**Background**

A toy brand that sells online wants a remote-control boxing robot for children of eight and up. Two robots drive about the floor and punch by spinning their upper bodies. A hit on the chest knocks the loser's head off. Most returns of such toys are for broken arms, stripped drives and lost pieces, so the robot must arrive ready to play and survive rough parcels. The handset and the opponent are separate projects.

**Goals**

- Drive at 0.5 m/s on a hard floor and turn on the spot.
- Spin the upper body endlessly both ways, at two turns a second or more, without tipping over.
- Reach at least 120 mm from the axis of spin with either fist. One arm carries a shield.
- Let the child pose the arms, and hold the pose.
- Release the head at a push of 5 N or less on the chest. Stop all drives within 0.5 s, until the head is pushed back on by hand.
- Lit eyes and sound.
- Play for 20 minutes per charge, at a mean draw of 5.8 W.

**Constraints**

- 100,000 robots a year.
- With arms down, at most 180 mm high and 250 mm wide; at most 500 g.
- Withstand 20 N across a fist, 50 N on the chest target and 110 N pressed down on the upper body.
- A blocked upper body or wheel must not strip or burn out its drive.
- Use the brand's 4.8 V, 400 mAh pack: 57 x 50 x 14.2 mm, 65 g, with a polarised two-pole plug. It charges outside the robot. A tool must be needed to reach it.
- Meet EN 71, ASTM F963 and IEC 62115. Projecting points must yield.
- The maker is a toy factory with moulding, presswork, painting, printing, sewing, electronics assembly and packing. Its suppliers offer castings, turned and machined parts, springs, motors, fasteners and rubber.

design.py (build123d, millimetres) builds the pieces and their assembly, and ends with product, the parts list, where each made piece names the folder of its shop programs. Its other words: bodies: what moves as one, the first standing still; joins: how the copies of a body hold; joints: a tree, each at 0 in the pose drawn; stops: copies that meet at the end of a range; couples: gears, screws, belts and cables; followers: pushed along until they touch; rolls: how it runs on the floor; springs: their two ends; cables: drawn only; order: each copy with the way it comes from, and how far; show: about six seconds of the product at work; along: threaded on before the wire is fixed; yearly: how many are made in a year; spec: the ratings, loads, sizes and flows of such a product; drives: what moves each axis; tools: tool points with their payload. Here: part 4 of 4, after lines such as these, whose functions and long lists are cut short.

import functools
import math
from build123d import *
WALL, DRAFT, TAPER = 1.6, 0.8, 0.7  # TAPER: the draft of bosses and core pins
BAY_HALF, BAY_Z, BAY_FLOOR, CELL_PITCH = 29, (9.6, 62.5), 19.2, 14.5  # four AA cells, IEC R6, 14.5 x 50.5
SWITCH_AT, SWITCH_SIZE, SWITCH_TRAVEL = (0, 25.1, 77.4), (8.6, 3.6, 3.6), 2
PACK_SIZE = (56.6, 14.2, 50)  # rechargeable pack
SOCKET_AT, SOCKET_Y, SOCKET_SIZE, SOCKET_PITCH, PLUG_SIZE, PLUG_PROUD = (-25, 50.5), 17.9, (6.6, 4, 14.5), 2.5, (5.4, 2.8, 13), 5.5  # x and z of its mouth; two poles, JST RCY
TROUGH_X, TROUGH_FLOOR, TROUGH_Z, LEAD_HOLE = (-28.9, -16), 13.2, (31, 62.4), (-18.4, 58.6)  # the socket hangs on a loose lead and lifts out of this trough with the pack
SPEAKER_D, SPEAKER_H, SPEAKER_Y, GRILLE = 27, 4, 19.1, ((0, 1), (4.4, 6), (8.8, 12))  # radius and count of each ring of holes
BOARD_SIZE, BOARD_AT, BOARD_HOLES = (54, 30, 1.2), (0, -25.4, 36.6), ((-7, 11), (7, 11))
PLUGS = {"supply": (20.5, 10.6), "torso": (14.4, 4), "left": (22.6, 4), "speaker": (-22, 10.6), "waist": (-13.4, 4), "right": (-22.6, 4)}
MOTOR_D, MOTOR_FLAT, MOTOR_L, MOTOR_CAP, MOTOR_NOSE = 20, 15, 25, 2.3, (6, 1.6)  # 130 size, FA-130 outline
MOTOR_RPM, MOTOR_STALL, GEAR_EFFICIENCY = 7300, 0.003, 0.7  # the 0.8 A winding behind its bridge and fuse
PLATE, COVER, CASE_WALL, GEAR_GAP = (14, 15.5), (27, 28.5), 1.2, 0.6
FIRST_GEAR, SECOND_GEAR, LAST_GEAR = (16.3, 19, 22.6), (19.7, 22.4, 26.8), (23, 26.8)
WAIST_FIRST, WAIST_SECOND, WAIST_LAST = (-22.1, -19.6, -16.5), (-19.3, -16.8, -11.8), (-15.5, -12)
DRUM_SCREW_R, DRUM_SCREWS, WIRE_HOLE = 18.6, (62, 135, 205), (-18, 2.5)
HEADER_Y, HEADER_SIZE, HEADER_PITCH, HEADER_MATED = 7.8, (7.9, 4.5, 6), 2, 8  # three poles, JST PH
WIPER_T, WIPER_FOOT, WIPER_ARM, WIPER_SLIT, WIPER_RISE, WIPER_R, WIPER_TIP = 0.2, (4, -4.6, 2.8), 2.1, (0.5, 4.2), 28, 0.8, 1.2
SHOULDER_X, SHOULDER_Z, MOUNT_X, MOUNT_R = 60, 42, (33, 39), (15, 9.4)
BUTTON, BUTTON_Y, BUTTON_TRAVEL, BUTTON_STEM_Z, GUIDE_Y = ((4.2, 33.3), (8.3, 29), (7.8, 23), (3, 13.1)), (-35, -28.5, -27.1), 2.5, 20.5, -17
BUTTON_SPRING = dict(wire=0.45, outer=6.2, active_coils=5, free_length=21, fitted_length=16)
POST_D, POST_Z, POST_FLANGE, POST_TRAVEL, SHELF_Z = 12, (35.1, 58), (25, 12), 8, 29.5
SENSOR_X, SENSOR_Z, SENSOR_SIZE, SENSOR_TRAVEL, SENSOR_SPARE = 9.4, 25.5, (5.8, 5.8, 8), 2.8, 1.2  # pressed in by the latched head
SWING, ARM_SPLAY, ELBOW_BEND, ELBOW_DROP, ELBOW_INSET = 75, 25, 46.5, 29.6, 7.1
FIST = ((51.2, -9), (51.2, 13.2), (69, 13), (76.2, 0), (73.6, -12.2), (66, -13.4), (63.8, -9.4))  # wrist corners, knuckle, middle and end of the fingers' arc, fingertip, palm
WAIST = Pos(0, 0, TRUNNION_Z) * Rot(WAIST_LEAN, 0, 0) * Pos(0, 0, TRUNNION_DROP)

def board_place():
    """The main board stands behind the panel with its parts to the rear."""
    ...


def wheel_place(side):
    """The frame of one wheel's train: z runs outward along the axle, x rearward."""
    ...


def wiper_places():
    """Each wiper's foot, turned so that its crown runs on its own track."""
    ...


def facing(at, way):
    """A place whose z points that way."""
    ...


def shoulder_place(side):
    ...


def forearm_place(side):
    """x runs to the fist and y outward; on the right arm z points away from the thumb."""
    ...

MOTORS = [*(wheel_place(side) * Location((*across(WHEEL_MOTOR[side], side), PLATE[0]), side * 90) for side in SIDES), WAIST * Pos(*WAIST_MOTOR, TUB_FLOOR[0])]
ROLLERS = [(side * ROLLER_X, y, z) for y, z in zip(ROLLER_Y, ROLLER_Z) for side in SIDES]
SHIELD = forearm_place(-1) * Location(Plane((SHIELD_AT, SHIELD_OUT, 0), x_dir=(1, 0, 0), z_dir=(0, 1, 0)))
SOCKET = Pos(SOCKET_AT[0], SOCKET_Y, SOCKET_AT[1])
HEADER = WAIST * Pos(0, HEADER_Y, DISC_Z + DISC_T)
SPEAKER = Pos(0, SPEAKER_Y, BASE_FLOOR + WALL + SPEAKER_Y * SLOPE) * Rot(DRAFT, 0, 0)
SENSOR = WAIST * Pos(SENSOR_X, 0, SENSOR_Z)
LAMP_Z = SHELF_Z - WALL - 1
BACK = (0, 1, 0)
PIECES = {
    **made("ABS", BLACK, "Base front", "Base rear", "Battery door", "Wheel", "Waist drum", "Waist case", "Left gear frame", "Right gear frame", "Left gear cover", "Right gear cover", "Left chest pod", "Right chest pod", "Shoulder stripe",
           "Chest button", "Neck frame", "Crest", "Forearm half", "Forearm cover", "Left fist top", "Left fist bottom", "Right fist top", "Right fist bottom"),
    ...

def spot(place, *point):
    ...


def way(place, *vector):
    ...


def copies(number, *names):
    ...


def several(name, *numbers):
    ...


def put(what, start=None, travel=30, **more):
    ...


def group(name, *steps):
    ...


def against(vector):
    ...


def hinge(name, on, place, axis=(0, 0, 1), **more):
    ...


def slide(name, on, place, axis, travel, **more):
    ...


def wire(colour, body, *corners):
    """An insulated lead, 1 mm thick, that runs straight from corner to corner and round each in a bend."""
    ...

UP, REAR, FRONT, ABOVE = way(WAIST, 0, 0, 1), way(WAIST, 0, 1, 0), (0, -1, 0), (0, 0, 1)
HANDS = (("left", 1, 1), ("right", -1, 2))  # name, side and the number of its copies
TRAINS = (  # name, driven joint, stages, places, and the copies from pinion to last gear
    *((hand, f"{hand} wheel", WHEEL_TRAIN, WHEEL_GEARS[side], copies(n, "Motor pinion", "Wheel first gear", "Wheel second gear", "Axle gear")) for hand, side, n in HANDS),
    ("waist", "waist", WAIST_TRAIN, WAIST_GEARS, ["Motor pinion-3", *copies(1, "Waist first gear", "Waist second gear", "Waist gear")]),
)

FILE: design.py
bodies = {
    "base": ["Base front-1"],
    # The waist gear is loose on the spindle and drives it through the clutch, which slips under a blow; here they move as one
    "waist": [*copies(1, "Waist gear", "Spindle", "Clutch plate", "Clutch spring", "Spindle clip", "Spindle screw", "Slip disc", "Waist ring", "Torso front", "Torso back", "Left chest pod", "Right chest pod",
                      "Neck frame", "Button spring", "Head spring", "Lamp", "Head switch", "Torso socket", "Torso plug"),
              *several("Shoulder stripe", 1, 2), *several("Frame screw", 1, 2), *several("Torso screw", 1, 2, 3, 4)],
    "chest button": ["Chest button-1"],
    "neck post": ["Neck post-1"],
    "head switch": ["Head switch button-1"],
    "head": copies(1, "Mask", "Helmet", "Visor", "Light guide", "Crest", "Left head fin", "Right head fin", "Head screw"),
    "power switch": ["Power switch slider-1"],
    **{f"roller {n}": copies(n, "Roller", "Roller pin") for n in (1, 2, 3, 4)},
}
joints = [
    hinge("waist", "base", WAIST),
    slide("chest button", "waist", WAIST * Pos(0, BUTTON_Y[2], BUTTON_STEM_Z), BACK, BUTTON_TRAVEL),
    slide("head", "waist", WAIST * Pos(0, 0, POST_Z[1]), ABOVE, 30, comes_out=True, holds_by=["Chest button-1", "Mask-1"], after={"chest button": BUTTON_TRAVEL}),  # it flies free beyond the neck post
    slide("neck post", "waist", WAIST * Pos(0, 0, POST_Z[0]), ABOVE, POST_TRAVEL),
    slide("head switch", "waist", SENSOR, ABOVE, SENSOR_TRAVEL),
    slide("power switch", "base", Pos(SWITCH_AT), (-1, 0, 0), SWITCH_TRAVEL, holds_by=["Power switch-1", "Power switch slider-1"]),
    *(hinge(f"roller {n}", "base", facing(at, (1, 0, 0))) for n, at in enumerate(ROLLERS, 1)),
]
joins = [
    *([a, b, "glue"] for a, b in (("Front panel-1", "Base front-1"), ("Speaker-1", "Base rear-1"), ("Power switch-1", "Base rear-1"), ("Slip disc-1", "Waist ring-1"), ("Head switch-1", "Neck frame-1"), ("Lamp-1", "Neck frame-1"),
                                  ("Left chest pod-1", "Torso front-1"), ("Right chest pod-1", "Torso front-1"), ("Shoulder stripe-1", "Torso front-1"), ("Shoulder stripe-2", "Torso front-1"),
                                  ("Light guide-1", "Helmet-1"), ("Visor-1", "Light guide-1"), ("Crest-1", "Mask-1"), ("Left head fin-1", "Helmet-1"), ("Right head fin-1", "Helmet-1"), ("Shield boss-1", "Shield-1"))),
    *([blade, "Shield-1", "glue"] for blade in several("Shield blade", 1, 2, 3, 4)),
    ["Motor-3", "Waist case-1", "press"],
    ["Battery plug-1", "Battery socket-1", "press"],  # it holds by friction and is pulled for charging
    ["Torso plug-1", "Torso socket-1", "press"],
    ["Torso socket-1", "Slip disc-1", "solder"],
    ["Door insert-1", "Base rear-1", "press"],  # set with heat
    ["Shield-1", "Outer guard-2", "snap"],
    *([*copies(n, "Roller pin", "Roller"), "press"] for n in (1, 2, 3, 4)),
]
stops = [
    {"joint": "chest button", "at": 0, "between": ["Chest button-1", "Torso front-1"]},
    {"joint": "chest button", "at": BUTTON_TRAVEL, "between": ["Chest button-1", "Neck frame-1"]},
    {"joint": "neck post", "at": POST_TRAVEL, "between": ["Neck post-1", "Torso front-1"]},
    *({"joint": "power switch", "at": at, "between": ["Power switch slider-1", "Power switch-1"]} for at in (0, SWITCH_TRAVEL)),
]
couples, drives, order = [], [], []

for n, (name, driven, stages, places, gears) in enumerate(TRAINS, 1):
    shafts = [f"{name} rotor", f"{name} first gear", f"{name} second gear", driven]
    ratio = math.prod(wheel / pinion for pinion, wheel in stages)
    for k, (pinion, wheel) in enumerate(stages):
        bodies[shafts[k]] = [gears[k]] + [f"Motor rotor-{n}"] * (k == 0)
        joints.append(hinge(shafts[k], "base", places[k] * Pos(0, 0, WAIST_FIRST[1] if name == "waist" else FIRST_GEAR[1])))
    couples += [{"follows": shafts[k], "drive": shafts[k + 1], "ratio": -stages[k][1] / stages[k][0], "between": gears[k : k + 2]} for k in (2, 1, 0)]
    joins.append([gears[0], f"Motor rotor-{n}", "press"])
    peak = round(MOTOR_STALL * ratio * GEAR_EFFICIENCY, 3)
    # Peak is the stall torque, rated what the bridge's fuse holds for good, and speed that without load; the controller holds the waist to 720
    drives.append({"joint": driven, "by": copies(n, "Motor", "Motor rotor"), "rated": round(peak / 3, 3), "peak": peak, "speed": round(6 * MOTOR_RPM / ratio)})

for hand, side, n in HANDS:
    Hand, out, arm = hand.capitalize(), (side, 0, 0), forearm_place(side)
    link, top, bottom = copies(1, f"{Hand} link", f"{Hand} fist top", f"{Hand} fist bottom")
    screws = several("Forearm screw", 2 * n - 1, 2 * n)
    bodies[f"{hand} wheel"] = copies(n, "Wheel", "Hub cap", "Half shaft", "Axle gear")
    bodies[f"{hand} shoulder"] = copies(n, "Shoulder front", "Shoulder back", "Shoulder screw", "Friction ring")
    bodies[f"{hand} arm"] = [link, top, bottom, *screws, *copies(n, "Forearm half", "Forearm cover", "Outer guard", "Inner guard")]
    joints += [
        hinge(f"{hand} wheel", "base", wheel_place(side) * Pos(0, 0, COVER[1])),
        hinge(f"{hand} shoulder", "waist", WAIST * Pos(side * MOUNT_X[0], 0, SHOULDER_Z), (-1, 0, 0), holds_by=[f"Friction ring-{n}", "Torso back-1"]),
        hinge(f"{hand} arm", f"{hand} shoulder", shoulder_place(side), (0, -side, 0), range=[0, SWING], holds_by="load"),  # it hangs on its stop until the spin throws it out
    ]
    stops += [{"joint": f"{hand} arm", "at": at, "between": [link, f"Shoulder front-{n}"]} for at in (0, SWING)]
    joins += [[*copies(n, a, b), "press"] for a, b in (("Axle gear", "Half shaft"), ("Wheel", "Half shaft"))]
    joins += [[top, bottom, "glue"], [*copies(n, "Hub cap", "Wheel"), "glue"], *([*copies(n, guard, "Forearm half"), "glue"] for guard in ("Outer guard", "Inner guard"))]
    order += [
        group(f"{hand} frame", put(f"{Hand} gear frame-1"), put(copies(n, "Motor", "Motor rotor"), against(out), 45), put(f"Motor pinion-{n}", out, 20)),
        group(f"{hand} shaft", put(f"Half shaft-{n}"), put(f"Axle gear-{n}", against(out), 20)),
        group(f"{hand} wheel", put(f"Wheel-{n}"), put(f"Hub cap-{n}", out, 15)),
        group(f"{hand} fist", put(top), put(bottom, way(arm, 0, 0, -side), 20)),
        group(f"{hand} arm", put(f"Forearm half-{n}"), put([link, f"@{hand} fist"], way(arm, 0, 0, -1), 40), put(f"Forearm cover-{n}", way(arm, 0, 0, -1), 40), put(screws, way(arm, 0, 0, -1)),
              put(f"Outer guard-{n}", way(arm, 0, 1, 0)), put(f"Inner guard-{n}", way(arm, 0, -1, 0)),
              put(f"Shoulder front-{n}", against(REAR), 25), put(f"Shoulder back-{n}", REAR, 25), put(f"Shoulder screw-{n}", REAR, 25), put(f"Friction ring-{n}", against(out), 10)),
    ]
bodies["right arm"] += ["Shield-1", "Shield boss-1", *several("Shield blade", 1, 2, 3, 4)]

# Gears, pins, bearings, the clutch's ramps and prongs and the button's stem and catch get silicone grease as they go in, the slip disc contact grease.
# The rear shell is plugged to the board first and lies beside on its leads; each gear case is plugged just before it goes in.
# The wheels are pressed on while the back is open, against a forked anvil between the inner ends of the half shafts.
order += [
    group("wheel case", put("@left frame"), put("@right frame", (-1, 0, 0), 45), put("Case screw-1", (1, 0, 0)),
          *(put(what, (side, 0, 0), 45) for hand, side, n in HANDS
            for what in (several("Gear pin", 2 * n - 1, 2 * n), f"Wheel first gear-{n}", f"Wheel second gear-{n}", f"@{hand} shaft", f"{hand.capitalize()} gear cover-1", f"Case screw-{n + 1}"))),
    group("spindle", put("Spindle-1"), *(put(what, against(UP)) for what in copies(1, "Clutch spring", "Clutch plate", "Waist gear")), put("Spindle clip-1", (-1, 0, 0), 15)),
    group("disc", put("Slip disc-1"), put("Torso socket-1", UP, 10)),
    group("ring", put("Waist ring-1"), put("@disc", against(UP), 20)),
    group("waist case", put("Waist case-1"), put(copies(3, "Motor", "Motor rotor"), against(UP), 35),
          *(put(what, UP, 40) for what in ("Motor pinion-3", several("Gear pin", 5, 6), "Waist first gear-1", "Waist second gear-1", "@spindle", "Waist drum-1")), put(several("Case screw", 4, 5, 6), against(UP)),
          *(put(what, UP, 20) for what in (several("Wiper", 1, 2, 3), several("Wiper screw", 1, 2, 3)))),
    group("rear shell", put("Base rear-1"), put(several("Roller", 3, 4), BACK, 15), *(put(f"Roller pin-{n + 2}", (side, 0, 0), 20) for _, side, n in HANDS),
          put("Speaker-1", FRONT), put(copies(1, "Power switch", "Power switch slider"), FRONT, 40), put("Door insert-1", BACK, 15)),
    group("battery lead", put("Battery socket-1"), put("Battery plug-1", ABOVE, 10)),
    group("neck frame", put("Neck frame-1"), put("Lamp-1", against(UP), 20), put(copies(1, "Head switch", "Head switch button"), UP), put("Head spring-1", UP), put("Neck post-1", UP)),
    group("torso front", put("Torso front-1"), put(copies(1, "Left chest pod", "Right chest pod"), against(REAR), 15),
          *(put(what, REAR, 45) for what in ("Chest button-1", "Button spring-1", "@neck frame", several("Frame screw", 1, 2)))),
    group("eyes", put("Light guide-1"), put("Visor-1", against(REAR), 15)),
    group("head", put("Mask-1"), put("@eyes", REAR, 35), put("Helmet-1", REAR, 45), put("Head screw-1", REAR, 45), put("Crest-1", UP, 10), put("Left head fin-1", (1, 0, 0), 10), put("Right head fin-1", (-1, 0, 0), 10)),
    group("shield", put("Shield-1"), put("Shield boss-1", way(SHIELD, 0, 0, 1), 10), put(several("Shield blade", 1, 2, 3, 4), way(SHIELD, 0, 0, -1), 15)),
    put("Base front-1"),
    put(several("Roller", 1, 2), FRONT, 15),
    *(put(f"Roller pin-{n}", (side, 0, 0), 20) for _, side, n in HANDS),
    *(put(what, BACK, 70) for what in ("Front panel-1", "Main board-1", several("Board screw", 1, 2), "@waist case", "@wheel case")),
    *(put(f"Side screw-{n}", (side, 0, 0), 20) for _, side, n in HANDS),
    *(put(f"@{hand} wheel", (side, 0, 0), 20) for hand, side, _ in HANDS),
    *(put(what, BACK, 60) for what in ("@rear shell", several("Base screw", 1, 2, 3, 4))),
    *(put(what, UP, 20) for what in ("Thrust washer-1", "@ring", "Spindle screw-1")),
    put("@torso front", against(REAR), 50),
    {"put": ["Torso plug-1"], "path": [way(WAIST, 0, 0, 6), way(WAIST, 0, 30, 0)]},
    *(put(what, REAR, 80) for what in (["@left arm", "@right arm"], "Torso back-1", several("Torso screw", 1, 2, 3, 4))),
    put(several("Shoulder stripe", 1, 2), UP, 15),
    put("@head", UP, 25, aside={"Chest button-1": way(WAIST, 0, BUTTON_TRAVEL, 0)}),
    put("@shield", way(SHIELD, 0, 0, 1), 25),
    put("@battery lead", BACK),
    put("Battery pack-1", BACK),
    {"put": ["Battery door-1"], "path": [[0, 0, 3], [0, 20, 0]]},
    put("Door screw-1", BACK, 15),  # its thread forms its own way through the door
]


def plug(name, pole, poles=2, pitch=2, out=11):
    """A pole of a plug on the main board, and the first corner of its wire."""
    u, v = PLUGS[name]
    return [spot(board_place(), u + (pole - (poles - 1) / 2) * pitch, v, BOARD_SIZE[2] + rise) for rise in (0, out)]


def tag(motor, pole):
    return spot(MOTORS[motor], MOTOR_D / 2 + 0.6, 5 * pole - 2.5, 1.5 - MOTOR_L)


def leaning(*points):
    return [spot(WAIST, *point) for point in points]


def supply_lead(pole):
    """From the main board through a fold, whose 60 mm let the rear shell lie beside."""
    start, (x, _, low) = plug("supply", pole, 4, 2.5)
    return [start, *((x, y, low + rise) for y, rise in ((9, -1.2), (9, 6.6), (-17, 6), (-17, 13.8), (-2, 13.8)))]


def socket_lead(pole):
    """On from the fold, through the hole in the trough, where the pair is knotted, and round to the foot of the socket."""
    x, z = LEAD_HOLE[0] + 0.7 - 1.4 * pole, LEAD_HOLE[1]
    pin, y, turn = spot(SOCKET, SOCKET_PITCH * (0.5 - pole), 0, -SOCKET_SIZE[2]), SOCKET_Y + 0.6 - 1.6 * pole, TROUGH_Z[0] + 0.9
    return [(x, 6, z), (x, BAY_FLOOR - 1.6, z), (x + 0.4, y, turn), (pin[0], y, turn), pin]


def switch_pin(x):
    return [(SWITCH_AT[0] + x, SWITCH_AT[1] - ahead, SWITCH_AT[2] - below) for ahead, below in ((3.5, 7), (0, 2.4))]


def wiper_lead(k, *inside):
    """From the main board through the waist case to the tail of a wiper."""
    x, y, _ = Vector(WIRE_HOLE) + ((1, 0.5), (-0.4, 1), (-0.4, -1))[k]
    tail = [spot(WAIST * wiper_places()[k], WIPER_FOOT[1] + 0.1, 0, z) for z in (-7, 0)]
    return [*plug("torso", k, 3, out=11.6 - 1.3 * k), (-14.3, -10.4 - 1.6 * k, 48), (-14.3, 1.7 - 1.6 * k, 56), (x + 1.5, 5 + y - WIRE_HOLE[1], 64), *leaning((x, y, -9), *inside), *tail]


def torso_pole(k, rise):
    return [spot(HEADER, (k - 1) * HEADER_PITCH, 0, HEADER_MATED + z) for z in (0, rise)]


def lamp_leg(x):
    return leaning((x, 0, LAMP_Z - 8), (x, 0, LAMP_Z - 4))


RED, BLUE, WIRE_BEND = "#c0281e", "#1e50c0", 3.8
SENSOR_TAGS = [spot(SENSOR, x, SENSOR_SIZE[1] / 2 + 2, 0.45) for x in (-1.5, 1.5)]
OVER_PACK = BAY_Z[0] + PACK_SIZE[2] + 1.5

# Rails: 4.8 V, 2.7 A at most, from the pack through its plug, the board's resettable fuse and a power transistor; 3.3 V, 40 mA, from the board's regulator.
# Plug "supply" has plus, minus and the two wires of the power switch, which only draws the transistor's gate to minus.
# Left, right and waist motor, 0.8 A each at stall: one H-bridge each on 4.8 V, two wires each from plugs "left", "right" and "waist".
# Each bridge has its own resettable fuse, which holds 0.35 A and cuts a blocked motor off within seconds.
# Speaker, 8 ohm: one transistor, two wires from plug "speaker", which is smaller than the motors' plugs.
# Lamp, 10 mA, and head switch, 3.3 mA: radio controller, three wires from plug "torso" to the wipers, and three from the plug on the slip disc.
# The controller holds the waist to 120 rpm by the motor's back-voltage.
# Once the head switch has been open for 0.1 s, it cuts the power to all motors and shorts them in pulses, which brake the waist with 80 mN·m at most.
cables = [
    *(wire(colour, "base", spot(SOCKET, x, 0, PLUG_PROUD), spot(SOCKET, x, 0, OVER_PACK - SOCKET_AT[1]), (SOCKET_AT[0] + x, 27 - x, OVER_PACK), (16, 27 - x, OVER_PACK), (20, 27 - x, OVER_PACK - 1.5))
      for colour, x in ((RED, SOCKET_PITCH / 2), ("black", -SOCKET_PITCH / 2))),
    *(wire(colour, "base", *supply_lead(pole), *socket_lead(pole)) for pole, colour in enumerate((RED, "black"))),
    wire("white", "base", *supply_lead(2), (-21.8, 9.2, 61.5), (-13.5, 11.6, 65.2), (-8, 18.4, 66), *switch_pin(2.5)),
    wire("white", "base", *supply_lead(3), (-24.2, 10.2, 62.4), (-14.6, 12.6, 66.3), (-9, 19.2, 67), *switch_pin(0)),
    wire(RED, "base", *plug("left", 0, out=10), (-12.6, -13.6, 37.4), (-12.4, 14, 36.4), (-4.5, 14, 34), (-4.5, 10.3, 29.5), tag(0, 1)),
    wire("black", "base", *plug("left", 1, out=11.5), (-12.6, -12.2, 38.2), (-12.4, 15.4, 37.8), (-2.8, 15.4, 36.4), (-3.4, 5.3, 33.4), tag(0, 0)),
    wire(RED, "base", *plug("right", 0, out=11.5), (12.9, -12.4, 45), (12.9, 1, 44.6), (12.9, 1, 36.4), (12.9, -8, 35.6), tag(1, 1)),
    wire("black", "base", *plug("right", 1, out=10), (12.9, -14, 46.4), (12.9, 2.4, 46), (12.9, 2.4, 35), (13.3, -7, 33.4), (13.2, -14, 31), tag(1, 0)),
    wire(RED, "base", *plug("waist", 0), (11.5, -8, 41.4), (11, -1, 40), tag(2, 1)),
    wire("black", "base", *plug("waist", 1, out=9), (11.2, -6.5, 38.6), tag(2, 0)),
    *(wire("white", "base", *plug("speaker", k, pitch=1.5), (26 - 1.5 * k, y, 47.2), (26 - 1.5 * k, y, 24), (16.5, y, 24), (16.5, y, 41 + 1.3 * k), (5.4 - 1.2 * k, 16.5, 41 + 1.3 * k), (5.4 - 1.2 * k, 16.5, 12), spot(SPEAKER, 5.2 - 1.2 * k, -2.6, SPEAKER_H))
      for k, y in enumerate((14.4, 15.6))),
    wire(RED, "base", *wiper_lead(0, (-9.6, 8.2, -7))),
    wire(BLUE, "base", *wiper_lead(1)),
    wire("black", "base", *wiper_lead(2, (-10, -8, -7))),
    wire(RED, "waist", *torso_pole(0, 4.5), *leaning((-2, 17, 21), (-12, 17, 20), (-12, 0, 19)), *lamp_leg(-1.3)),
    wire(BLUE, "waist", *torso_pole(1, 9.4), *leaning((0, 17, 26), (8, 17, 26)), SENSOR_TAGS[0]),
    wire("black", "waist", *torso_pole(2, 4.5), *leaning((2, 19, 21), (11, 19, 24)), SENSOR_TAGS[1]),
    wire("black", "waist", SENSOR_TAGS[1], *leaning((17, 10, 25), (16, 8, 16), (9, 0, 19)), *lamp_leg(1.3)),
]

product = {
    "name": "Smash Crash Win fighting robot",
    "yearly": 100000,
    "pieces": PIECES,
    "bodies": bodies,
    "joins": joins,
    "joints": joints,
    "stops": stops,
    "couples": couples,
    "drives": drives,
    "followers": [{"joint": "neck post", "between": ["Neck post-1", "Light guide-1"], "toward": 1}, {"joint": "head switch", "between": ["Head switch button-1", "Neck post-1"], "toward": 1}],
    "springs": [
        {"copy": "Button spring-1", "from": ["waist", spot(WAIST, 0, GUIDE_Y, BUTTON_STEM_Z)], "to": ["chest button", spot(WAIST, 0, GUIDE_Y - BUTTON_SPRING["fitted_length"], BUTTON_STEM_Z)]},
        {"copy": "Head spring-1", "from": ["waist", spot(WAIST, 0, 0, SHELF_Z)], "to": ["neck post", spot(WAIST, 0, 0, POST_Z[1] - WALL)]},
    ],
    "rolls": {"along": FRONT, "wheels": [[f"{hand} wheel", f"Wheel-{n}"] for hand, _, n in HANDS] + [[f"roller {n}", f"Roller-{n}"] for n in (1, 2)]},  # the rear rollers run only when it rocks back on them
    "tools": [{"on": f"{hand.capitalize()} fist top-1", "at": spot(forearm_place(side), *FIST[3], 0), "payload_kg": 0} for hand, side, _ in HANDS],
    "cables": cables,
    "order": order,
    "show": [
        {"move": {"roll": 120}, "seconds": 1},
        {"move": {"waist": 360, "left arm": 33, "right arm": 33}, "seconds": 1},
        {"move": {"waist": 1800, "roll": 200}, "seconds": 2, "steady": True},
        {"move": {"waist": 2160, "left arm": 0, "right arm": 0}, "seconds": 1},
        {"move": {"left shoulder": 60, "right shoulder": 30, "roll": 120}, "seconds": 0.8},
        {"move": {"chest button": BUTTON_TRAVEL}, "seconds": 0.3},
        {"move": {"head": 30}, "seconds": 0.5},
    ],
    "spec": {"grams": 400, "volts": 4.8, "watts": 5.8, "run_hours": 0.33,
             "loads": [*({"joint": f"{hand} arm", "newtons": 20} for hand, _, _ in HANDS), {"joint": "chest button", "newtons": 50}, {"on": "Torso back-1", "newtons": 110, "way": against(UP)}]},
}
